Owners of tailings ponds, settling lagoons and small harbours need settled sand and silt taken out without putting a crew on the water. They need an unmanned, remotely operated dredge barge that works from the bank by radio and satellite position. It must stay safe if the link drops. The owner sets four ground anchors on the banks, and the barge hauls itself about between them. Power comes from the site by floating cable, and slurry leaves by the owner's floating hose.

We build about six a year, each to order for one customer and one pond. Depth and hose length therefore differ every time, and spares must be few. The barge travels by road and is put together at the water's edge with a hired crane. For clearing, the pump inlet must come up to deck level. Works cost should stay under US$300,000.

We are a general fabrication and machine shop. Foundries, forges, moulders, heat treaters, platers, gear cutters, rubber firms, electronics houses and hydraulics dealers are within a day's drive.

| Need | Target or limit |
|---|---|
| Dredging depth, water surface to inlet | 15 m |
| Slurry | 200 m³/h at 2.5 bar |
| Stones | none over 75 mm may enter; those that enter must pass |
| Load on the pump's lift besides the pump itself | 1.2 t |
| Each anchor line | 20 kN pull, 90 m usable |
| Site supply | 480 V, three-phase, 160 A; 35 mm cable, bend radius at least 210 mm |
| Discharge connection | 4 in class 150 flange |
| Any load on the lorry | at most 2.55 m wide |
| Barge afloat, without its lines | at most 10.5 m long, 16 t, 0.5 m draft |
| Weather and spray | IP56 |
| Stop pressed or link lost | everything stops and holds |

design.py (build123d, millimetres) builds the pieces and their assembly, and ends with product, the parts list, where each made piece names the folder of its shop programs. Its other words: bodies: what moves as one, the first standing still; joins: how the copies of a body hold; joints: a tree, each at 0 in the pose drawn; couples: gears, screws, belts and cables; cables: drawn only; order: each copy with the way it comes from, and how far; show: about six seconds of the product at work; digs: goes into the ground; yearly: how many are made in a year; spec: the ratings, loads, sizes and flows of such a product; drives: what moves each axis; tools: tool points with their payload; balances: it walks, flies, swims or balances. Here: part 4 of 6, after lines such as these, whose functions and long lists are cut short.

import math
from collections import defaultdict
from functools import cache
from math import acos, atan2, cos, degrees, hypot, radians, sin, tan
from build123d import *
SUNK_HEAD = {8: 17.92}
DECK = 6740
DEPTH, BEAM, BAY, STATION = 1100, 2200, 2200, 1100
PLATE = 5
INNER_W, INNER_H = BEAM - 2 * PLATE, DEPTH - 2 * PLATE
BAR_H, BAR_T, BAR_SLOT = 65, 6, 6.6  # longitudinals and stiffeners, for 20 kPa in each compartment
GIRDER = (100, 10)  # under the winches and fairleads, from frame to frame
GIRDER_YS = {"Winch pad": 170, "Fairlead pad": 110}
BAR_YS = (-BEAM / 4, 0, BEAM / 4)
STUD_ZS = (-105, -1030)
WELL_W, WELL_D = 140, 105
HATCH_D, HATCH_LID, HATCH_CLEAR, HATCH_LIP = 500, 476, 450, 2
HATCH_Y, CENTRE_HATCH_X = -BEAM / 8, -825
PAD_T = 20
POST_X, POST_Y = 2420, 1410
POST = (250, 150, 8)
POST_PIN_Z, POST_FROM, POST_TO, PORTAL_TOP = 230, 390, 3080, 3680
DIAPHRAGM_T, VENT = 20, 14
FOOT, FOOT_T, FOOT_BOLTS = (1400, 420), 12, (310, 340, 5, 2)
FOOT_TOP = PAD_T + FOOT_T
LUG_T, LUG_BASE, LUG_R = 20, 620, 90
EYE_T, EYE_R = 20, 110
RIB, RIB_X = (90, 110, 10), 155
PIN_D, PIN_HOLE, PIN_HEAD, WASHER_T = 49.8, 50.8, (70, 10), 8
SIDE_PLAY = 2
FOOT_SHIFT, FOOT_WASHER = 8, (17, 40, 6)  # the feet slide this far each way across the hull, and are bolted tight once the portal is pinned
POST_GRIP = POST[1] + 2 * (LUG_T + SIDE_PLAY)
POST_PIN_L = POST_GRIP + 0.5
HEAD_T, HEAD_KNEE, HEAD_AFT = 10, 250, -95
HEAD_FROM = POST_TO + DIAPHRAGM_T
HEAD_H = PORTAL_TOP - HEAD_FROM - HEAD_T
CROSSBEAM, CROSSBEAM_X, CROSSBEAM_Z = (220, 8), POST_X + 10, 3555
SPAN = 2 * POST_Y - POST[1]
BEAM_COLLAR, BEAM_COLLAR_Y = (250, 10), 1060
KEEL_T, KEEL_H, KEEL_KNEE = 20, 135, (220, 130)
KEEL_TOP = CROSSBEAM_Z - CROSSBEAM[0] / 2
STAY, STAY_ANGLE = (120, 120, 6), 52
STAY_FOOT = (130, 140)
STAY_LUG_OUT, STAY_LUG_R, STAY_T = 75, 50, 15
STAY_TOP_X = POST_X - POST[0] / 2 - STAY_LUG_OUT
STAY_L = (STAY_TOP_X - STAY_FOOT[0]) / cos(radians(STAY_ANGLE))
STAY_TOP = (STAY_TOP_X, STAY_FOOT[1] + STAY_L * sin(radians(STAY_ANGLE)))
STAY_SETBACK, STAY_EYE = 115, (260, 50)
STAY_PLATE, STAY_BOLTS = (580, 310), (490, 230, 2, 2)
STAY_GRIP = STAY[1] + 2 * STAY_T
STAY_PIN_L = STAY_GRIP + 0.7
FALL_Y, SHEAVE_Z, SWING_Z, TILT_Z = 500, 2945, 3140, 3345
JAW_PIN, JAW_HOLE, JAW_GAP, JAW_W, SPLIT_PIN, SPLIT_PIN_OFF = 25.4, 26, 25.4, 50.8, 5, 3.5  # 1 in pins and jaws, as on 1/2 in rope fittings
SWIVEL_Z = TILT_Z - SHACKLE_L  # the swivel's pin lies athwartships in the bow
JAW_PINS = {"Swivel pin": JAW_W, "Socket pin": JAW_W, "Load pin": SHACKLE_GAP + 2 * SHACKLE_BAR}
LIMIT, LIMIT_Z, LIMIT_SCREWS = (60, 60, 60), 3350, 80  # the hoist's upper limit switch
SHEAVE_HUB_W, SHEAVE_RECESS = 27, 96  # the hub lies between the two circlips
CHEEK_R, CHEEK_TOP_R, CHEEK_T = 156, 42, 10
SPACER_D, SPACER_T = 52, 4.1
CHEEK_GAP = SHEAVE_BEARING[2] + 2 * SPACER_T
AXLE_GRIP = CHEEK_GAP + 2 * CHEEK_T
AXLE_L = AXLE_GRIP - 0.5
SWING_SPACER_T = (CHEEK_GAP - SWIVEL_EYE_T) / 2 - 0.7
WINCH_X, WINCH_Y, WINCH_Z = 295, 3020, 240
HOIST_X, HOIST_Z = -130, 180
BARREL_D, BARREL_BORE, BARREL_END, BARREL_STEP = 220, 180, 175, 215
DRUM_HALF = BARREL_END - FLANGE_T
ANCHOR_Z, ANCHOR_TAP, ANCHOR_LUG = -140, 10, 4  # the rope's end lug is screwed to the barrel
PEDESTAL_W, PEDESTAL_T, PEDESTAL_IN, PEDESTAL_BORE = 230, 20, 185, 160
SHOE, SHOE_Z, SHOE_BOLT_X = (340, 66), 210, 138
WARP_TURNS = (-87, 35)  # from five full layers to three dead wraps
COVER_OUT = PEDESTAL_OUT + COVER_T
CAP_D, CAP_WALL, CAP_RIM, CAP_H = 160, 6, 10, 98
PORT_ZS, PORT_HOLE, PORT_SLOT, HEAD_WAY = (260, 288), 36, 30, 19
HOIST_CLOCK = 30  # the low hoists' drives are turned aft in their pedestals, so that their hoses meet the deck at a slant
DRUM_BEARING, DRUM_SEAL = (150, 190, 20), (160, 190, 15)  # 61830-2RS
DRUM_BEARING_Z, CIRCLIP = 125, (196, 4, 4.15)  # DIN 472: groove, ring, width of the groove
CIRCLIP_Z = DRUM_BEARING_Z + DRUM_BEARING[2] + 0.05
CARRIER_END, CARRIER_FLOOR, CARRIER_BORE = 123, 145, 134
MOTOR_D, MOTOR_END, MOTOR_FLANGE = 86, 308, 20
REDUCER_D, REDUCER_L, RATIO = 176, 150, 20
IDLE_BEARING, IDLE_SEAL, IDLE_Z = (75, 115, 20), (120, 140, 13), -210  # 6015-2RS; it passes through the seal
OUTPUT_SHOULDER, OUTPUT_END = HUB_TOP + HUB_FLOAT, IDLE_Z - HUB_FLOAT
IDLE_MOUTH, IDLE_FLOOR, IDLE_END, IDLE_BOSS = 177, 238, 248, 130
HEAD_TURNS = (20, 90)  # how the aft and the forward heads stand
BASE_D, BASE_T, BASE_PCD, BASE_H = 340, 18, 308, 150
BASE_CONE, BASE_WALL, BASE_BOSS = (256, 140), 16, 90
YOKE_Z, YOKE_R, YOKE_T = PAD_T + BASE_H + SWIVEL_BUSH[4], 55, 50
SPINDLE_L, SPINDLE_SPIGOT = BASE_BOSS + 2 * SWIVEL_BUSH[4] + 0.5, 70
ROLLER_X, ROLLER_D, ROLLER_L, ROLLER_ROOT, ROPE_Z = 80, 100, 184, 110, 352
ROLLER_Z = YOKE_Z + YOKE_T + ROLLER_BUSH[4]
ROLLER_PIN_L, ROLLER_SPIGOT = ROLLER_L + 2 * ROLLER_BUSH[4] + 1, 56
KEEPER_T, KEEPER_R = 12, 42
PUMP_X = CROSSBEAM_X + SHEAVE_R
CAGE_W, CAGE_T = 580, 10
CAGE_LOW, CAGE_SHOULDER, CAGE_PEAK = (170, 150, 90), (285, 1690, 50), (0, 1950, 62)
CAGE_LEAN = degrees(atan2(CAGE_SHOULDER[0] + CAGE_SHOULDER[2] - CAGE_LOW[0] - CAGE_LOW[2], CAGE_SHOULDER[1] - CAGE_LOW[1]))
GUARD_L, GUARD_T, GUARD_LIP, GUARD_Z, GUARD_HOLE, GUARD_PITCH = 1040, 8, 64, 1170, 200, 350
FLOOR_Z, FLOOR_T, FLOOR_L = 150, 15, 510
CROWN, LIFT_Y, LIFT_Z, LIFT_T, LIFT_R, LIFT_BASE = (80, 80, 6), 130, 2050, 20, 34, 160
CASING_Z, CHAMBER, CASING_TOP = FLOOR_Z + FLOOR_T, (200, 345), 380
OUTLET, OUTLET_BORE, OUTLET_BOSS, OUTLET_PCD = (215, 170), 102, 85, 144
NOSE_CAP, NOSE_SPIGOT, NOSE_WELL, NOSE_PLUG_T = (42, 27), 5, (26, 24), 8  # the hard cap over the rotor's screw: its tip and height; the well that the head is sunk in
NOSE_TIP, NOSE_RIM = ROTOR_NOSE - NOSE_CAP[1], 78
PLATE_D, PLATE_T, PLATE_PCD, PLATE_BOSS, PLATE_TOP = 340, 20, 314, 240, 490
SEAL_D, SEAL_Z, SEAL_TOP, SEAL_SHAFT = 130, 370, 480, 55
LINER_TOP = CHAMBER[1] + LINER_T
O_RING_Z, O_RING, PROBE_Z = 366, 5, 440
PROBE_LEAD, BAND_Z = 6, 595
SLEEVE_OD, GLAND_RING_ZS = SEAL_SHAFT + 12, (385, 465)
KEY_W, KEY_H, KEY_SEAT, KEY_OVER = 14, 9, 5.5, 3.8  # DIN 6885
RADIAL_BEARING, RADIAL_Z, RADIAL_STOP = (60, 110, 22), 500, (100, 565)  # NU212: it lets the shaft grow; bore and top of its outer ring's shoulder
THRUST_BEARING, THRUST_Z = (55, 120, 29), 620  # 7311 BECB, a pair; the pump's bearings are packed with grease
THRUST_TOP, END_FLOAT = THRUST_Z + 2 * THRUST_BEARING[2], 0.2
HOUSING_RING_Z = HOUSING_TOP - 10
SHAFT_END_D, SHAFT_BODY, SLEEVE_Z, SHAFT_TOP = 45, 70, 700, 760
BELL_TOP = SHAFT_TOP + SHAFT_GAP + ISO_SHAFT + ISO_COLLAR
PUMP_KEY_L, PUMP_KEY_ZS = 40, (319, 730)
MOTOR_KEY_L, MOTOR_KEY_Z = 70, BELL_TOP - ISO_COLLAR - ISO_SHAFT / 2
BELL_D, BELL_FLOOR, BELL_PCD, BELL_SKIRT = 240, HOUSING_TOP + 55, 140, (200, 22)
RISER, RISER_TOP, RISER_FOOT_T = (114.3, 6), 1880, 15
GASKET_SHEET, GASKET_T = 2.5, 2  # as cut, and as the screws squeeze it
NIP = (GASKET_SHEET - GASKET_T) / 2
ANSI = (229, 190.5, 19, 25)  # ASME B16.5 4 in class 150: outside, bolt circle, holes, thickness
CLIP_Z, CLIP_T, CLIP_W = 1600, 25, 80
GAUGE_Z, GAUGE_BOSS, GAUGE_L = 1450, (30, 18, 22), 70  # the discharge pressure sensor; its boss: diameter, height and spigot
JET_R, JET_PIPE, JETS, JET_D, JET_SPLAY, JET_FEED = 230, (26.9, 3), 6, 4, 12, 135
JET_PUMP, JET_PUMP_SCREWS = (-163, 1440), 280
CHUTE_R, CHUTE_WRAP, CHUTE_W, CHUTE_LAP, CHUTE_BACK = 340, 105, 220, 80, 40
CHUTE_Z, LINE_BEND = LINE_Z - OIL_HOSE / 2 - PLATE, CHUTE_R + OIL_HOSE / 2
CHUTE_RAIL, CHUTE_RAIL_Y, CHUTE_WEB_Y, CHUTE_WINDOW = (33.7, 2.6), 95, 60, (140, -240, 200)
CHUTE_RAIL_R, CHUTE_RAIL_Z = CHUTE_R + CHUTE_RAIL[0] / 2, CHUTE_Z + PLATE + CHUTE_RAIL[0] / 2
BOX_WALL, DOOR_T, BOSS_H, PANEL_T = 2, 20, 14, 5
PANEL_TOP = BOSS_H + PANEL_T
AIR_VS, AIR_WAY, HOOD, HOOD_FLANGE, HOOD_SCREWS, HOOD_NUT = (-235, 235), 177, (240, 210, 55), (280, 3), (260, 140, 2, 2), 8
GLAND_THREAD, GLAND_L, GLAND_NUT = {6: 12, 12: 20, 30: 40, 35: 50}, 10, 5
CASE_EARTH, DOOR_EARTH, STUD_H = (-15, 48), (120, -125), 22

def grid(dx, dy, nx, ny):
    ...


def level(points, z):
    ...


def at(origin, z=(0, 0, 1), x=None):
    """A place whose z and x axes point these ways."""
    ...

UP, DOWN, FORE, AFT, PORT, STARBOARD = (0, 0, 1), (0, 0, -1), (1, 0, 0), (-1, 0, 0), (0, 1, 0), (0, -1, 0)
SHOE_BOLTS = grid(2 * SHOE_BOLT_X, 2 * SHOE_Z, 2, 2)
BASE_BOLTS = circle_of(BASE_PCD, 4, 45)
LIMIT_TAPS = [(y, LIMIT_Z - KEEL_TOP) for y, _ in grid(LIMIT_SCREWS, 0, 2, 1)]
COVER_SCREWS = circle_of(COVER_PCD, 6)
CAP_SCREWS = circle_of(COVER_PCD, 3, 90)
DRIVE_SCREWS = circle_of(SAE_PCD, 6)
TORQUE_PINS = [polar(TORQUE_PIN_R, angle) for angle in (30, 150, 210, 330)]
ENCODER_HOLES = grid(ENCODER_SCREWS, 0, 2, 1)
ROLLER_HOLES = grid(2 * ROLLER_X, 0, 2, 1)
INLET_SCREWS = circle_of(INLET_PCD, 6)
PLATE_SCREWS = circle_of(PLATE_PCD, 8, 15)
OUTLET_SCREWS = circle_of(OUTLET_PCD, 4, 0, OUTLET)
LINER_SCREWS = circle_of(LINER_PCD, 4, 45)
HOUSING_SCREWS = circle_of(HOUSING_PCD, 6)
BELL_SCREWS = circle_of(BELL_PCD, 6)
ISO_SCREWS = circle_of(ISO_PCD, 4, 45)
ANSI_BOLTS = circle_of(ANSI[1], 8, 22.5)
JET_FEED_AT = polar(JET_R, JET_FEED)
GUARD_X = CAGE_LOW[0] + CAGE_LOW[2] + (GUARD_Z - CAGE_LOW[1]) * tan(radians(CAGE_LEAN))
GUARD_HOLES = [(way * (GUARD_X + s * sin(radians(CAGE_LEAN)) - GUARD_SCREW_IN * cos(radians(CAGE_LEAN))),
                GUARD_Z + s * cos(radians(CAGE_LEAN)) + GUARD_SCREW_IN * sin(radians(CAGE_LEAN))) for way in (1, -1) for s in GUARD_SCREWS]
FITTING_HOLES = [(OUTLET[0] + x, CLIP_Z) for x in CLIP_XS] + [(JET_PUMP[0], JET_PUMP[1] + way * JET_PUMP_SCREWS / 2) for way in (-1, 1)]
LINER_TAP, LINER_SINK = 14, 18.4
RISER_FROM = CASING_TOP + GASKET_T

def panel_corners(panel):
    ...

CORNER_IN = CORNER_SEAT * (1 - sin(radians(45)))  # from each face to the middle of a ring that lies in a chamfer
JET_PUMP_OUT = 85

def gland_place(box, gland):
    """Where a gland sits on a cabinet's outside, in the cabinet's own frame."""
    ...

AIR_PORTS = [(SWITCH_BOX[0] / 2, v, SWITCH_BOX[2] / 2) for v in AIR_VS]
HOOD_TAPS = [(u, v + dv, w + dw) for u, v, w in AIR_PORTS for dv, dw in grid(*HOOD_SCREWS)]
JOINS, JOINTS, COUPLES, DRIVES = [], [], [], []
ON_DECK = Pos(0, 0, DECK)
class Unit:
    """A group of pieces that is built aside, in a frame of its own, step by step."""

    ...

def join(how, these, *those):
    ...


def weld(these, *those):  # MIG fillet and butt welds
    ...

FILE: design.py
def pontoon(name, place, bays, centre, pads, chutes):
    """One pontoon; pads are (piece, x, y) on its deck, with a turn if they have one, and chutes are (x, y) on its ends."""
    unit = Unit(name, ON_DECK * place)
    half, mid = bays * BAY / 2, -DEPTH / 2
    xs = [(k + 0.5) * BAY - half for k in range(bays)]
    stations = [x + way * STATION / 2 for x in xs for way in (-1, 1)]
    bay_of = lambda x: min(int((x + half) // BAY), bays - 1)
    bottom = {}
    for k, x in enumerate(xs):
        for side in (-1, 1):
            bottom[k, side] = unit.put("Shell plate", Pos(x, side * BEAM / 4, -DEPTH))
            weld(bottom[k, side], *[bottom[n] for n in ((k - 1, side), (k, -side)) if n in bottom])
    across = lambda x: at((x - PLATE / 2, 0, mid), FORE, PORT)
    seams = [x + BAY / 2 for x in xs[:-1]]
    bulkheads = unit.many("Bulkhead", map(across, seams))
    for k, bulkhead in enumerate(bulkheads):
        weld(bulkhead, *[bottom[n, side] for n in (k, k + 1) for side in (-1, 1)])
    bounds = [bulkheads[max(k - 1, 0):k + 1] for k in range(bays)]

    def bars(k, places, toward, way=UP):
        """Bars one bay long, which stop at its bulkheads; places are (y, z)."""
        start = xs[k] - BAY / 2 + (PLATE / 2 if k else PLATE)
        row = unit.many("Longitudinal" if 0 < k < bays - 1 else "End longitudinal", [at((start, y, z), FORE, toward) for y, z in places], way)
        weld(row, *bounds[k])
        return row

    under = lambda row, side: [bar for bar, y in zip(row, BAR_YS) if side * y >= 0]
    floor_bars = [bars(k, [(y, PLATE + BAR_H / 2 - DEPTH) for y in BAR_YS], UP) for k in range(bays)]
    for (k, side), plate in bottom.items():
        weld(under(floor_bars[k], side), plate)
    frames = dict(zip(stations, unit.many("Well frame" if centre else "Web frame", map(across, stations))))
    if centre:
        frames.update(zip(xs, unit.many("Web frame", map(across, xs))))
    inside = [[frame for x, frame in frames.items() if bay_of(x) == k] for k in range(bays)]
    for k in range(bays):
        weld(inside[k], bottom[k, -1], bottom[k, 1], *floor_bars[k])
    stiffen = lambda x: unit.many("Plate stiffener", [Pos(x, y, PLATE + BAR_H - DEPTH) for y in BAR_YS])
    stiffeners = [[stiffen(x - BAY / 2 + (PLATE / 2 if k else PLATE) + BAR_H / 2)] for k, x in enumerate(xs)]
    stiffeners[-1].append(stiffen(half - PLATE - BAR_H / 2))
    for bulkhead, rows in zip(bulkheads, stiffeners[1:]):
        weld(rows[0], bulkhead)
    deck_bars = [bars(k, [(y, -PLATE - BAR_H / 2) for y in BAR_YS], UP) for k in range(bays)]
    for k in range(bays):
        weld(deck_bars[k], *inside[k])
        for row in stiffeners[k]:
            for stiffener, low, high in zip(row, floor_bars[k], deck_bars[k]):
                weld(stiffener, low, high)
    wells, walls, stringers = {}, {}, defaultdict(list)
    for side in (-1, 1):
        out = (0, side, 0)
        if centre:
            wells[side] = unit.many("Lock well", [at((x, side * (INNER_W / 2 - WELL_D), mid), out, UP) for x in stations], out)
            for x, well in zip(stations, wells[side]):
                weld(well, frames[x], bottom[bay_of(x), side])
        for k, x in enumerate(xs):
            backing = [*wells[side][2 * k:2 * k + 2], frames[x]] if centre else inside[k]
            if not centre:
                stringer = bars(k, [(side * (INNER_W - BAR_H) / 2, mid)], PORT, out)
                weld(stringer, *inside[k])
                stringers[k] += stringer
                backing = backing + stringer
            walls[k, side] = unit.put("Socket plate" if centre else "Side plate", at((x, side * INNER_W / 2, mid), out, (-side, 0, 0)), out)
            weld(walls[k, side], bottom[k, side], *backing, *bounds[k])
            if k:
                weld(walls[k, side], walls[k - 1, side])
    ends = {}
    for way, k, row in ((-1, 0, stiffeners[0][0]), (1, bays - 1, stiffeners[-1][-1])):
        ends[way] = unit.put("End plate", at((way * (half - PLATE), 0, mid), (way, 0, 0), (0, way, 0)), (way, 0, 0))
        weld(ends[way], *[part[k, side] for part in (bottom, walls) for side in (-1, 1)], *row, floor_bars[k][1], *deck_bars[k], *stringers[k])  # the outer floor bars end behind studs, on their stiffeners
    pads = [(piece, unit.place.inverse() * ON_DECK * Pos(x, y) * Rot(0, 0, sum(turn))) for piece, x, y, *turn in pads]
    supports, girders = frames | dict(zip(seams, bulkheads)) | {way * half: ends[way] for way in (-1, 1)}, defaultdict(list)
    for piece, place in pads:
        if piece in GIRDER_YS:
            x, y, _ = place.position
            aft, fore = max(s for s in supports if s < x), min(s for s in supports if s > x)
            start = aft + (PLATE if aft == -half else PLATE / 2)
            pair = unit.many("End girder" if half in (-aft, fore) else "Deck girder", [at((start, y + way * GIRDER_YS[piece], -PLATE - GIRDER[0] / 2), FORE, UP) for way in (-1, 1)])
            weld(pair, supports[aft], supports[fore])
            girders[bay_of(x), 1 if y > 0 else -1] += pair
    deck, hatches = {}, []
    for k, x in enumerate(xs):
        for side in (-1, 1):
            hatch = side == (1 if k or not centre else -1)
            piece = ("Centre hatch plate" if hatch else "Centre deck plate") if centre else "Hatch plate" if hatch else "Shell plate"
            place = Pos(x, side * BEAM / 4, -PLATE) * Rot(0, 0, 90 - 90 * side)
            deck[k, side] = unit.put(piece, place)
            weld(deck[k, side], walls[k, side], *[deck[n] for n in ((k - 1, side), (k, -side)) if n in deck], *[ends[w] for w, n in ((-1, 0), (1, bays - 1)) if n == k])
            weld(deck[k, side], *inside[k], *bounds[k], *under(deck_bars[k], side), *girders[k, side], *wells.get(side, [])[2 * k:2 * k + 2])
            if hatch:
                hatches.append((deck[k, side], place * Pos(CENTRE_HATCH_X * centre, HATCH_Y, PLATE + HATCH_LIP)))
    for side in (-1, 1):
        out = (0, side, 0)
        places = [at((x, side * BEAM / 2, z), out, UP) for x in stations for z in STUD_ZS]
        for n, fitting in enumerate(unit.many("Coupling socket" if centre else "Coupling stud", places, out, 20)):
            weld(fitting, walls[n // 4, side])
    for way in (-1, 1):
        out = (way, 0, 0)
        weld(unit.many("Coupling stud", [at((way * half, y, z), out, UP) for y in (-STATION / 2, STATION / 2) for z in STUD_ZS], out, 20), ends[way])
    for plate, place in hatches:
        weld(unit.pair("Hatch frame", "Hatch lid", place, (None, None))[0], plate)
    for k, anode in enumerate(unit.many("Hull anode", [at((x, BEAM / 8, -DEPTH), DOWN) for x in xs], DOWN)):
        weld(anode, bottom[k, 1])
    for piece, place in pads:
        weld(unit.put(piece, place), deck[bay_of(place.position.X), 1 if place.position.Y > 0 else -1])
    for x, y in chutes:
        place = unit.place.inverse() * ON_DECK * Pos(x, y) * Rot(0, 0, 180 * (x < 0))
        chute = unit.group("chute", place)
        bed = chute.put("Hose chute", Pos(-CHUTE_BACK, 0, CHUTE_Z))
        webs = [chute.put("Chute web", upright_plate(0, way * CHUTE_WEB_Y, 0, PLATE), (0, way, 0)) for way in (-1, 1)]
        weld(bed, *webs, *[chute.put("Chute rail", Pos(-CHUTE_BACK, way * CHUTE_RAIL_Y, CHUTE_RAIL_Z), (0, way, 0)) for way in (-1, 1)])
        unit.take(chute, UP, 500)
        weld(webs, deck[bay_of(place.position.X), 1 if place.position.Y > 0 else -1], ends[1 if place.position.X > 0 else -1])
    return unit, deck


PINS = {"Post pin": (POST_PIN_L, POST_GRIP), "Stay pin": (STAY_PIN_L, STAY_GRIP), "Block axle": (AXLE_L, AXLE_GRIP)}  # posts' and stays' pins float, axles are drawn tight


def pin_joint(unit, piece, point, way, body=None):
    """A headed pin through the point, from that way, with its washer and screw."""
    point, way, (length, grip) = Vector(point), Vector(way), PINS[piece]
    head = point + way * grip / 2
    tail = head - way * max(grip, length)
    pin = unit.put(piece, at(head, tuple(-way)), tuple(way), length + 10, body)
    unit.put("End washer", at(tail, tuple(-way)), tuple(-way), 20, body)
    unit.screws("Thread lock bolt", 16, 30, [tail - way * WASHER_T], tuple(-way), body)
    return pin


def clevis_pin(unit, point, way, body, piece):
    """A plain pin through a jaw, from that way, with its split pin."""
    grip, tail = JAW_PINS[piece], JAW_PINS[piece] + SPLIT_PIN_OFF
    place = at(Vector(point) + Vector(way) * grip / 2, tuple(-Vector(way)))
    unit.put(piece, place, way, grip + 30, body)
    unit.put(f"{piece} cotter", place * Pos(0, 0, tail), tuple(place.x_axis.direction), 50, body)


def bolt_down(unit, places):
    unit.many("Foot washer", [Pos(*p, FOOT_TOP) for p in places], UP, 20)
    unit.screws("Thread lock bolt", 16, 35, level(places, FOOT_TOP + FOOT_WASHER[2]))


def upright_plate(x, y, z, t):
    """The place of a plate that stands fore and aft, its middle at y."""
    return at((x, y + t / 2, z), STARBOARD)


def build_portal(dredge):
    stay_way = (cos(radians(STAY_ANGLE)), 0, sin(radians(STAY_ANGLE)))
    lug_ys = [way * ((STAY[1] - STAY_T) / 2 - SIDE_PLAY) for way in (-1, 1)]
    for side, word in ((-1, "starboard"), (1, "port")):
        foot = dredge.group(f"{word} post foot", Pos(POST_X, side * POST_Y))
        plate = foot.put("Post foot", Pos(0, 0, PAD_T))
        for way in (-1, 1):
            outside = way * (POST[1] / 2 + SIDE_PLAY + LUG_T)
            lug = foot.put("Post lug", upright_plate(0, outside - way * LUG_T / 2, POST_PIN_Z, LUG_T))
            weld(lug, plate)
            weld(foot.many("Lug rib", [at((x - way * RIB[2] / 2, outside, FOOT_TOP), (way, 0, 0), (0, way, 0)) for x in (-RIB_X, RIB_X)], (0, way, 0)), plate, lug)
        dredge.take(foot)
        bolt_down(dredge, [(POST_X + x, side * POST_Y + y) for x, y in grid(*FOOT_BOLTS)])
        foot = dredge.group(f"{word} stay foot", Pos(STAY_FOOT[0], side * POST_Y))
        plate = foot.put("Stay foot", Pos(0, 0, PAD_T))
        weld(foot.many("Stay foot lug", [upright_plate(0, y, STAY_FOOT[1], STAY_T) for y in lug_ys]), plate)
        dredge.take(foot)
        bolt_down(dredge, [(STAY_FOOT[0] + x, side * POST_Y + y) for x, y in grid(*STAY_BOLTS)])
    portal = dredge.group("portal")
    beam = portal.put("Crossbeam", at((CROSSBEAM_X, -SPAN / 2, CROSSBEAM_Z), PORT, (-0.8, 0, -0.6)))
    keel = portal.put("Keel plate", at((CROSSBEAM_X - KEEL_T / 2, 0, KEEL_TOP), FORE), DOWN)
    weld(keel, beam)
    for way in (-1, 1):
        weld(portal.put("Beam collar", upright_plate(CROSSBEAM_X, way * BEAM_COLLAR_Y, CROSSBEAM_Z, BEAM_COLLAR[1]), (0, way, 0), 300), beam)
        weld(portal.many("Keel boss", [at((CROSSBEAM_X + way * KEEL_T / 2, side * FALL_Y, TILT_Z), (way, 0, 0)) for side in (-1, 1)], (way, 0, 0), 20), keel)
    for side, word in ((-1, "starboard"), (1, "port")):
        leg = dredge.group(f"{word} post", Pos(POST_X, side * POST_Y))
        post = leg.put("Post", Pos(0, 0, POST_FROM))
        low, high = leg.put("Post diaphragm", Pos(0, 0, POST_FROM - DIAPHRAGM_T), DOWN), leg.put("Post diaphragm", Pos(0, 0, POST_TO))
        weld(post, low, high)
        weld(leg.many("Post eye", [upright_plate(0, way * (POST[1] - EYE_T) / 2, POST_PIN_Z, EYE_T) for way in (-1, 1)], DOWN), low)
        weld(leg.many("Stay top lug", [at((STAY_TOP_X - POST_X, y + STAY_T / 2, STAY_TOP[1]), STARBOARD, UP) for y in lug_ys], AFT), post)
        sides = leg.many("Head side", [upright_plate(0, way * (POST[1] - HEAD_T) / 2, HEAD_FROM, HEAD_T) for way in (-1, 1)])
        weld(sides, high, leg.put("Head front", at((POST[0] / 2 - HEAD_T, 0, HEAD_FROM + HEAD_H / 2), FORE, UP), FORE),
             leg.put("Head back", at((-POST[0] / 2, 0, HEAD_FROM), FORE, UP), AFT), leg.put("Head top", Pos((POST[0] / 2 + HEAD_AFT) / 2, 0, HEAD_FROM + HEAD_H)))
        portal.take(leg, (0, side, 0))
        weld(sides[side < 0], beam, keel)
    dredge.take(portal, UP, 400)
    dredge.put("Limit switch", at((CROSSBEAM_X + KEEL_T / 2, 0, LIMIT_Z), FORE), FORE)
    dredge.screws("Cap screw", 6, 16, [(CROSSBEAM_X + KEEL_T / 2 + 5, y, LIMIT_Z) for y, _ in LIMIT_TAPS], FORE)
    for side, word in ((-1, "starboard"), (1, "port")):
        out = (0, side, 0)
        pin_joint(dredge, "Post pin", (POST_X, side * POST_Y, POST_PIN_Z), out)
        stay = dredge.group(f"{word} backstay", at((STAY_FOOT[0], side * POST_Y, STAY_FOOT[1]), stay_way, PORT))
        tube = stay.put("Backstay", Pos(0, 0, STAY_SETBACK))
        weld(tube, stay.put("Stay cap", Pos(0, 0, STAY_SETBACK - STAY[2]), DOWN), stay.put("Stay cap", Pos(0, 0, STAY_L - STAY_SETBACK)))
        for way in (-1, 1):
            weld(stay.many("Stay eye", [at((way * STAY[0] / 2, 0, z), (way, 0, 0), toward) for z, toward in ((0, UP), (STAY_L, DOWN))], (way, 0, 0)), tube)
        dredge.take(stay, (-stay_way[2], 0, stay_way[0]))
        for x, z in (STAY_FOOT, STAY_TOP):
            pin_joint(dredge, "Stay pin", (x, side * POST_Y, z), out)
        shackle, jaw, eye, block, sheave = (f"{word} {name}" for name in ("shackle", "swivel jaw", "swivel eye", "block", "sheave"))
        top, bow = (CROSSBEAM_X, side * FALL_Y, TILT_Z), (CROSSBEAM_X, side * FALL_Y, SWIVEL_Z)
        dredge.put("Shackle bow", Pos(*top), DOWN, 100, shackle)
        clevis_pin(dredge, top, FORE, shackle, "Load pin")
        dredge.pair("Swivel jaw", "Swivel eye", Pos(*bow), (jaw, eye), DOWN, 100)
        clevis_pin(dredge, bow, STARBOARD, jaw, "Swivel pin")
        unit = dredge.group(block, upright_plate(CROSSBEAM_X, side * FALL_Y, SHEAVE_Z, 0), block)
        wheel = unit.group("wheel", body=sheave)
        rim = wheel.put("Sheave")
        insert = wheel.group("bearing")  # it is pressed in up to its first circlip
        rings = insert.pair("Sheave bearing inner", "Sheave bearing outer", Pos(), (block, sheave))
        join("snap", insert.put("Sheave circlip", Pos(0, 0, SHEAVE_HUB_W / 2), UP, 20), rings[1])
        wheel.take(insert, UP, 50)
        join("press", rings[1], rim)
        join("snap", wheel.put("Sheave circlip", at((0, 0, -SHEAVE_HUB_W / 2), DOWN), DOWN, 20), rings[1])
        unit.put("Block cheek", Pos(0, 0, -CHEEK_GAP / 2 - CHEEK_T))
        unit.put("Block spacer", Pos(0, 0, -CHEEK_GAP / 2))
        unit.put("Swing spacer", Pos(0, SWING_Z - SHEAVE_Z, -CHEEK_GAP / 2))
        unit.take(wheel)
        unit.put("Block spacer", Pos(0, 0, CHEEK_GAP / 2 - SPACER_T))
        unit.put("Block cheek", Pos(0, 0, CHEEK_GAP / 2))
        pin_joint(unit, "Block axle", (0, 0, 0), UP)
        unit.put("Swing spacer", Pos(0, SWING_Z - SHEAVE_Z, CHEEK_GAP / 2 - SWING_SPACER_T), PORT)
        dredge.take(unit, DOWN, 150)
        pin_joint(dredge, "Block axle", (CROSSBEAM_X, side * FALL_Y, SWING_Z), STARBOARD, block)
        # Both pins above the swivel let it line up with the load, 21 degrees aft and, with the pump at the deck, 20 sideways; it is drawn plumb
        dredge.hinge(f"{block} tilt", "hull", shackle, top, FORE, slack=True)
        dredge.hinge(f"{block} lean", shackle, jaw, bow, PORT, slack=True)
        dredge.hinge(f"{block} swivel", jaw, eye, bow)
        unit.hinge(f"{block} swing", eye, block, (0, SWING_Z - SHEAVE_Z, 0), slack=True)
        unit.hinge(sheave, block, sheave)


def winch_frame(x, y, z, clock=0):
    """The drive looks toward the centre line; its ports point down."""
    return Pos(x, y, z) * Rot(0, clock, 0) * (at((0, 0, 0), STARBOARD, FORE) if y > 0 else at((0, 0, 0), PORT, AFT))


def build_winch(dredge, name, x, y, hoist):
    height = HOIST_Z if hoist else WINCH_Z
    unit = dredge.group(f"{name} winch", winch_frame(x, y, height, HOIST_CLOCK * hoist))
    drum, rotor, idle_end = f"{name} drum", f"{name} rotor", Rot(0, 180, 0)

    def stand(word, place):
        end = dredge.group(f"{unit.name} {word}", winch_frame(x, y, height) * place)
        shoe = end.put("Winch shoe", at((0, PAD_T - height, SHOE_Z), PORT))
        weld(end.put("Hoist pedestal" if hoist else "Winch pedestal", Pos(0, 0, PEDESTAL_IN), PORT), shoe)
        end.place = unit.place * place  # what is screwed to the pedestal is turned with the drive
        return end

    # The drum stands on its hub and is filled from above; every ring is pressed by its own face
    barrel = unit.put("Drum barrel", body=drum)
    flange = "Hoist flange" if hoist else "Drum flange"
    hub = unit.put("Drum hub", Pos(), DOWN, body=drum)
    weld(barrel, hub, unit.put(flange, Pos(0, 0, DRUM_HALF), body=drum), unit.put(flange, Pos(0, 0, -BARREL_END), DOWN, body=drum))
    coil = unit.put("Rope coil", body=drum, in_place="wound")
    join("linked", coil, barrel)
    unit.screws("Cap screw", 8, 12, [(BARREL_D / 2 + ANCHOR_LUG, 0, ANCHOR_Z)], FORE, drum)
    idle_bearing = unit.pair("Idle bearing inner", "Idle bearing outer", Pos(0, 0, IDLE_Z), (drum, None), DOWN, 40)
    join("press", idle_bearing[0], hub)
    reducer = [unit.copy("Reducer case"), unit.copy("Reducer sun", body=rotor), unit.copy("Reducer output", body=drum)]
    unit.step(reducer, UP, 400)
    unit.put("Hub washer", Pos(0, 0, OUTPUT_END - WASHER_T), DOWN, 20, drum)
    unit.put("Magnet screw", at((0, 0, OUTPUT_END - WASHER_T), DOWN), DOWN, 40, drum)
    unit.pair("Winch brake", "Brake hub", Pos(), (None, rotor), UP, 160)
    drum_bearing = unit.pair("Drum bearing inner", "Drum bearing outer", Pos(0, 0, DRUM_BEARING_Z), (None, drum), UP, 60)
    join("snap", unit.put("Drum circlip", Pos(0, 0, CIRCLIP_Z), UP, 40, drum), barrel)
    join("press", barrel, drum_bearing[1], unit.put("Drum seal", Pos(0, 0, BARREL_END - DRUM_SEAL[2]), UP, 20, drum))
    drive = stand("drive end", Pos())
    carrier = drive.put("Drive carrier")
    drive.screws("Cap screw", 12, 35, level(COVER_SCREWS, COVER_OUT))
    unit.take(drive, UP, 100)
    join("press", unit.many("Torque pin", [Pos(*p, CARRIER_FLOOR) for p in TORQUE_PINS], UP, 180), carrier)
    unit.screws("Cap screw", 12, 100, level([p for k, p in enumerate(DRIVE_SCREWS) if k % 3], CARRIER_FLOOR))
    motor = unit.pair("Winch motor", "Winch motor shaft", Pos(), (None, rotor), UP, 150)
    unit.screws("Cap screw", 12, 120, level(DRIVE_SCREWS[::3], CARRIER_FLOOR + MOTOR_FLANGE))
    unit.put("Winch cap", Pos(0, 0, COVER_OUT), UP, 110)
    unit.screws("Cap screw", 6, 20, level(CAP_SCREWS, COVER_OUT + CAP_RIM))
    idle = stand("idle end", idle_end)
    housing = idle.put("Idle housing")
    join("press", idle.put("Idle seal", Pos(0, 0, IDLE_MOUTH + IDLE_SEAL[2]) * Rot(180, 0, 0), DOWN, 20), housing)
    idle.screws("Cap screw", 12, 35, level(COVER_SCREWS, COVER_OUT))
    idle.put("Drum encoder", Pos(0, 0, IDLE_END), UP, 30)
    idle.screws("Cap screw", 6, 16, level(ENCODER_HOLES, IDLE_END + 6))
    cap = idle.put("Winch cap", Pos(0, 0, COVER_OUT), UP, 110)
    idle.screws("Cap screw", 6, 20, level(CAP_SCREWS, COVER_OUT + CAP_RIM))
    join("press", idle.put("Lead grommet", at((0, -CAP_D / 2, PORT_ZS[1]), STARBOARD), STARBOARD, 20), cap)  # its lip also catches behind the wall
    unit.take(idle, DOWN, 100)
    dredge.take(unit)
    dredge.screws("Thread lock bolt", 16, 30, [(x + dx, y + dy, FOOT_TOP) for dx, dy in SHOE_BOLTS])
    axis = UP if y < 0 else DOWN  # a positive turn pays rope out over the top, toward the bow
    axis = axis if hoist or x > 0 else tuple(-c for c in axis)
    unit.hinge(drum, "hull", drum, axis=axis, range=[round(mm / PAY_OUT) for mm in HOIST_RANGE] if hoist else [360 * turns for turns in WARP_TURNS])
    unit.hinge(rotor, "hull", rotor, axis=axis)
    COUPLES.append({"follows": rotor, "drive": drum, "ratio": RATIO, "between": reducer[1:], "unit": True})
    DRIVES.append({"joint": drum, "by": motor, "rated": 2400, "peak": 2800, "speed": 120, "brake": True})
    return coil


def build_fairlead(dredge, name, x, y):
    head = f"{name} fairlead"
    unit = dredge.group(head, Pos(x, y))
    base = unit.put("Fairlead base", Pos(0, 0, PAD_T))
    join("press", base, unit.put("Swivel bush", Pos(0, 0, PAD_T + BASE_H)), unit.put("Swivel bush", at((0, 0, PAD_T + BASE_H - BASE_BOSS), DOWN), DOWN))
    top = unit.group("head", Rot(0, 0, math.copysign(HEAD_TURNS[x > 0], y)), head)
    yoke = top.put("Fairlead yoke", Pos(0, 0, YOKE_Z))
    pins = [top.put("Swivel spindle", at((0, 0, YOKE_Z), DOWN), DOWN), *top.many("Roller pin", [Pos(*p, YOKE_Z + YOKE_T) for p in ROLLER_HOLES])]
    join("press", yoke, *pins)
    weld(yoke, *pins)
    for k, p in enumerate(ROLLER_HOLES):
        roller = top.group(f"roller {k + 1}", Pos(*p, ROLLER_Z), f"{name} roller {k + 1}")
        shell = roller.put("Fairlead roller")
        join("press", shell, roller.put("Roller bush", Pos(0, 0, ROLLER_L)), roller.put("Roller bush", Rot(180, 0, 0), DOWN))
        top.take(roller)
        roller.hinge(roller.body, head, roller.body)
    keeper_z = YOKE_Z + YOKE_T + ROLLER_PIN_L
    top.put("Rope keeper", Pos(0, 0, keeper_z))
    top.screws("Thread lock bolt", 16, 30, level(ROLLER_HOLES, keeper_z + KEEPER_T))
    unit.take(top)
    unit.put("Spindle washer", Pos(0, 0, YOKE_Z - SPINDLE_L - WASHER_T), DOWN, body=head)
    unit.screws("Thread lock bolt", 16, 30, [(0, 0, YOKE_Z - SPINDLE_L - WASHER_T)], DOWN, head)
    dredge.take(unit)
    dredge.screws("Cap screw", 16, 35, [(x + dx, y + dy, PAD_T + BASE_T) for dx, dy in BASE_BOLTS])
    unit.hinge(f"{head} swivel", "hull", head)


def fall_lean(mm):
    """Degrees by which each fall leans outward, with so much rope paid out."""
    return degrees(atan2(FALL_Y - LIFT_Y, DECK + SHEAVE_Z - LIFT_Z + mm))

def build_pump(dredge):
    unit = Unit("caged pump", Pos(PUMP_X, 0, 0), "pump")
    turning = "pump rotor"
    cage = unit.group("cage")
    floor = cage.put("Cage floor", Pos(0, 0, FLOOR_Z))
    weld(cage.put("Jet ring", Pos(0, 0, FLOOR_Z - JET_PIPE[0] / 2), DOWN), floor)  # a seam round the feed hole seals ring to floor; weld beads are left off
    back = cage.put("Cage back", upright_plate(0, (CAGE_W + CAGE_T) / 2, 0, CAGE_T), PORT)
    crown = cage.put("Cage crown", at((0, CAGE_W / 2, CAGE_PEAK[1]), STARBOARD), STARBOARD)
    weld(cage.many("Lifting lug", [at((-LIFT_T / 2, way * LIFT_Y, LIFT_Z), FORE) for way in (-1, 1)]), crown)
    weld([back, cage.put("Cage cheek", upright_plate(0, -(CAGE_W + CAGE_T) / 2, 0, CAGE_T), STARBOARD)], floor, crown)
    unit.take(cage)
    core = unit.group("core")
    spindle = core.group("spindle", body=turning)
    shaft = spindle.put("Pump shaft")
    thrust = [spindle.pair("Thrust bearing inner", "Thrust bearing outer", Pos(0, 0, THRUST_Z + k * THRUST_BEARING[2]), (None, "pump"), UP, 160) for k in (0, 1)]
    join("press", shaft, thrust[0][0], thrust[1][0])
    spindle.put("Shaft nut", Pos(0, 0, THRUST_TOP))
    key_at = lambda z: at((SHAFT_END_D / 2 - KEY_SEAT, 0, z), FORE, UP)
    spindle.put("Pump key", key_at(PUMP_KEY_ZS[1]), FORE, 20)
    housing = core.put("Bearing housing")
    core.take(spindle, UP, 420)
    radial = core.pair("Radial bearing inner", "Radial bearing outer", Pos(0, 0, RADIAL_Z), (turning, None), DOWN, 260)  # a flat ring pushes both home together
    join("press", shaft, radial[0])
    core.put("Radial spacer", Pos(0, 0, SEAL_TOP), DOWN, 220)
    core.put("Plate ring", Pos(0, 0, PLATE_TOP - CORNER_IN), DOWN, 220)
    core.pair("Seal gland", "Seal sleeve", Pos(), (None, turning), DOWN, 220)
    for z in reversed(GLAND_RING_ZS):
        core.put("Gland ring", Pos(0, 0, z), DOWN, 220)
    core.put("Seal plate", Pos(), DOWN, 220)
    core.screws("Cap screw", 12, 35, level(HOUSING_SCREWS, PLATE_TOP + PLATE_T))
    core.put("Coupling sleeve", Pos(0, 0, SLEEVE_Z), body=turning)
    core.put("Housing ring", Pos(0, 0, HOUSING_RING_Z), travel=200)
    core.put("Motor bell", travel=220)
    core.screws("Cap screw", 10, 70, level(BELL_SCREWS, BELL_FLOOR))
    core.put("Motor ring", Pos(0, 0, BELL_TOP - CORNER_IN))
    drive = core.group("motor")
    motor = drive.pair("Pump motor", "Pump motor shaft", Pos(), (None, turning))
    drive.put("Motor key", key_at(MOTOR_KEY_Z), FORE, 20, turning)
    core.take(drive, UP, 120)
    core.screws("Hex bolt", 16, 45, level(ISO_SCREWS, BELL_TOP + 24))
    core.put("Moisture probe", at((0, -PLATE_BOSS / 2, PROBE_Z), STARBOARD), STARBOARD)
    join("tie", core.put("Lead band", Pos(0, 0, BAND_Z), in_place="tied"), housing)
    core.put("Casing ring", Pos(0, 0, O_RING_Z), DOWN, 40)
    core.put("Back liner", at((0, 0, LINER_TOP), DOWN), DOWN)
    core.screws("Countersunk screw", 8, 20, level(LINER_SCREWS, CHAMBER[1] + (LINER_SINK - SUNK_HEAD[8]) / 2), DOWN)
    core.put("Pump key", key_at(PUMP_KEY_ZS[0]), FORE, 20, turning)
    core.put("Pump rotor", Pos(), DOWN, body=turning)
    nose = core.put("Nose cap", Pos(), DOWN, body=turning)
    core.screws("Thread lock cap screw", 16, 30, [(0, 0, NOSE_TIP + NOSE_WELL[1])], DOWN, turning)
    join("press", core.put("Nose plug", Pos(0, 0, NOSE_TIP), DOWN, 20, turning), nose)
    core.put("Pump casing", Pos(), DOWN, 150)
    core.screws("Cap screw", 12, 35, level(PLATE_SCREWS, CASING_TOP + PLATE_T))
    core.put("Riser gasket", Pos(*OUTLET, CASING_TOP - NIP))
    riser = core.group("riser", Pos(*OUTLET))
    pipe = riser.put("Riser pipe", Pos(0, 0, RISER_FROM + RISER_FOOT_T))
    weld(pipe, riser.put("Riser foot", Pos(0, 0, RISER_FROM), DOWN), riser.put("Discharge flange", Pos(0, 0, RISER_TOP - ANSI[3])), riser.put("Riser clip", Pos(0, 0, CLIP_Z - CLIP_T / 2), PORT))
    weld(riser.put("Sensor boss", at((0, -RISER[0] / 2, GAUGE_Z), STARBOARD), STARBOARD, 20), pipe)
    core.take(riser, FORE)
    core.put("Discharge sensor", at((OUTLET[0], OUTLET[1] - RISER[0] / 2 - GAUGE_BOSS[1], GAUGE_Z), STARBOARD), STARBOARD, 40)
    for k, aside in enumerate(((0, 300, 0), (300, 0, 0))):
        core.screws("Cap screw", 10, 35, level(OUTLET_SCREWS[k::2], RISER_FROM + RISER_FOOT_T), aside=[aside])
    unit.take(core, FORE, 600)
    inlet = unit.group("inlet")
    weld(inlet.put("Inlet nozzle"), inlet.put("Inlet grid", Pos(), DOWN, 30))
    unit.take(inlet, DOWN, 220)
    unit.screws("Cap screw", 12, 45, level(INLET_SCREWS, FLOOR_Z - 15), DOWN)
    unit.put("Jet barb", Pos(*JET_FEED_AT, CASING_Z), UP, 30)
    unit.put("Jet pump", Pos(JET_PUMP[0], CAGE_W / 2 - JET_PUMP_OUT, JET_PUMP[1]), AFT, 300)
    unit.screws("Hex bolt", 12, 25, [(x, CAGE_W / 2 + CAGE_T, z) for x, z in FITTING_HOLES], PORT)
    unit.put("Discharge gasket", Pos(*OUTLET, RISER_TOP - NIP))
    unit.put("Hose end", Pos(*OUTLET, RISER_TOP + GASKET_T))
    unit.screws("Cap screw", 16, 50, [(OUTLET[0] + x, OUTLET[1] + y, RISER_TOP + GASKET_T + ANSI[3]) for x, y in ANSI_BOLTS])
    lean = radians(CAGE_LEAN)
    for way in (-1, 1):
        unit.put("Cage guard", at((way * GUARD_X, 0, GUARD_Z), (-way * cos(lean), 0, sin(lean)), (way * sin(lean), 0, cos(lean))), (way, 0, 0))
    for way in (-1, 1):
        unit.screws("Thread lock bolt", 8, 20, [(x, way * (CAGE_W / 2 + CAGE_T), z) for x, z in GUARD_HOLES], (0, way, 0))
    for side, word in ((-1, "starboard"), (1, "port")):
        socket, eye = f"{word} socket", (0, side * LIFT_Y, LIFT_Z)
        unit.put("Rope socket", Pos(*eye) * Rot(-side * fall_lean(0), 0, 0), body=socket)
        clevis_pin(unit, eye, AFT, socket, "Socket pin")
        unit.hinge(socket, "pump", socket, eye, (-side, 0, 0), slack=True)
    dredge.take(unit, DOWN)
    JOINTS.append({"name": "hoist", "type": "cord", "on": "starboard block", "moves": "pump", "at": [PUMP_X, -FALL_Y, DECK + SHEAVE_Z], "axis": [0, 0, -1], "range": list(HOIST_RANGE)})
    unit.hinge(turning, "pump", turning)
    DRIVES.append({"joint": turning, "by": motor, "rated": 270, "peak": 310, "speed": 10800})


def build_cabinet(unit, word, box, place, panel, glands):
    case = unit.group(f"{word.lower()} cabinet", at(place, FORE))
    shell = case.put(f"{word} cabinet")
    for gland in glands.values():
        size, place, out = GLAND_THREAD[gland[0]], Vector(gland_place(box, gland)), Vector(gland[1])
        case.put(f"Gland M{size}", at(place, gland[1]), gland[1], 20)
        case.put(f"Gland nut M{size}", at(place - out * BOX_WALL, tuple(-out)), tuple(-out), 15)
    if word == "Switch":
        for way in (-1, 1):
            weld(case.put("Earth stud", at((box[0] / 2 - BOX_WALL * (way < 0), *CASE_EARTH), (way, 0, 0)), (way, 0, 0), 30), shell)
    case.put("Switchgear panel" if word == "Switch" else "Control panel", Pos(0, 0, BOSS_H), UP, box[2])
    case.screws("Cap screw", 6, 12, level(panel_corners(panel), PANEL_TOP))
    if word == "Switch":
        for piece, port in zip(("Filter fan", "Outlet filter"), AIR_PORTS):
            case.put(piece, at(port, FORE), FORE)
        case.screws("Cap screw", 5, 10, [(u + HOOD_FLANGE[1], v, w) for u, v, w in HOOD_TAPS], FORE)
    return case
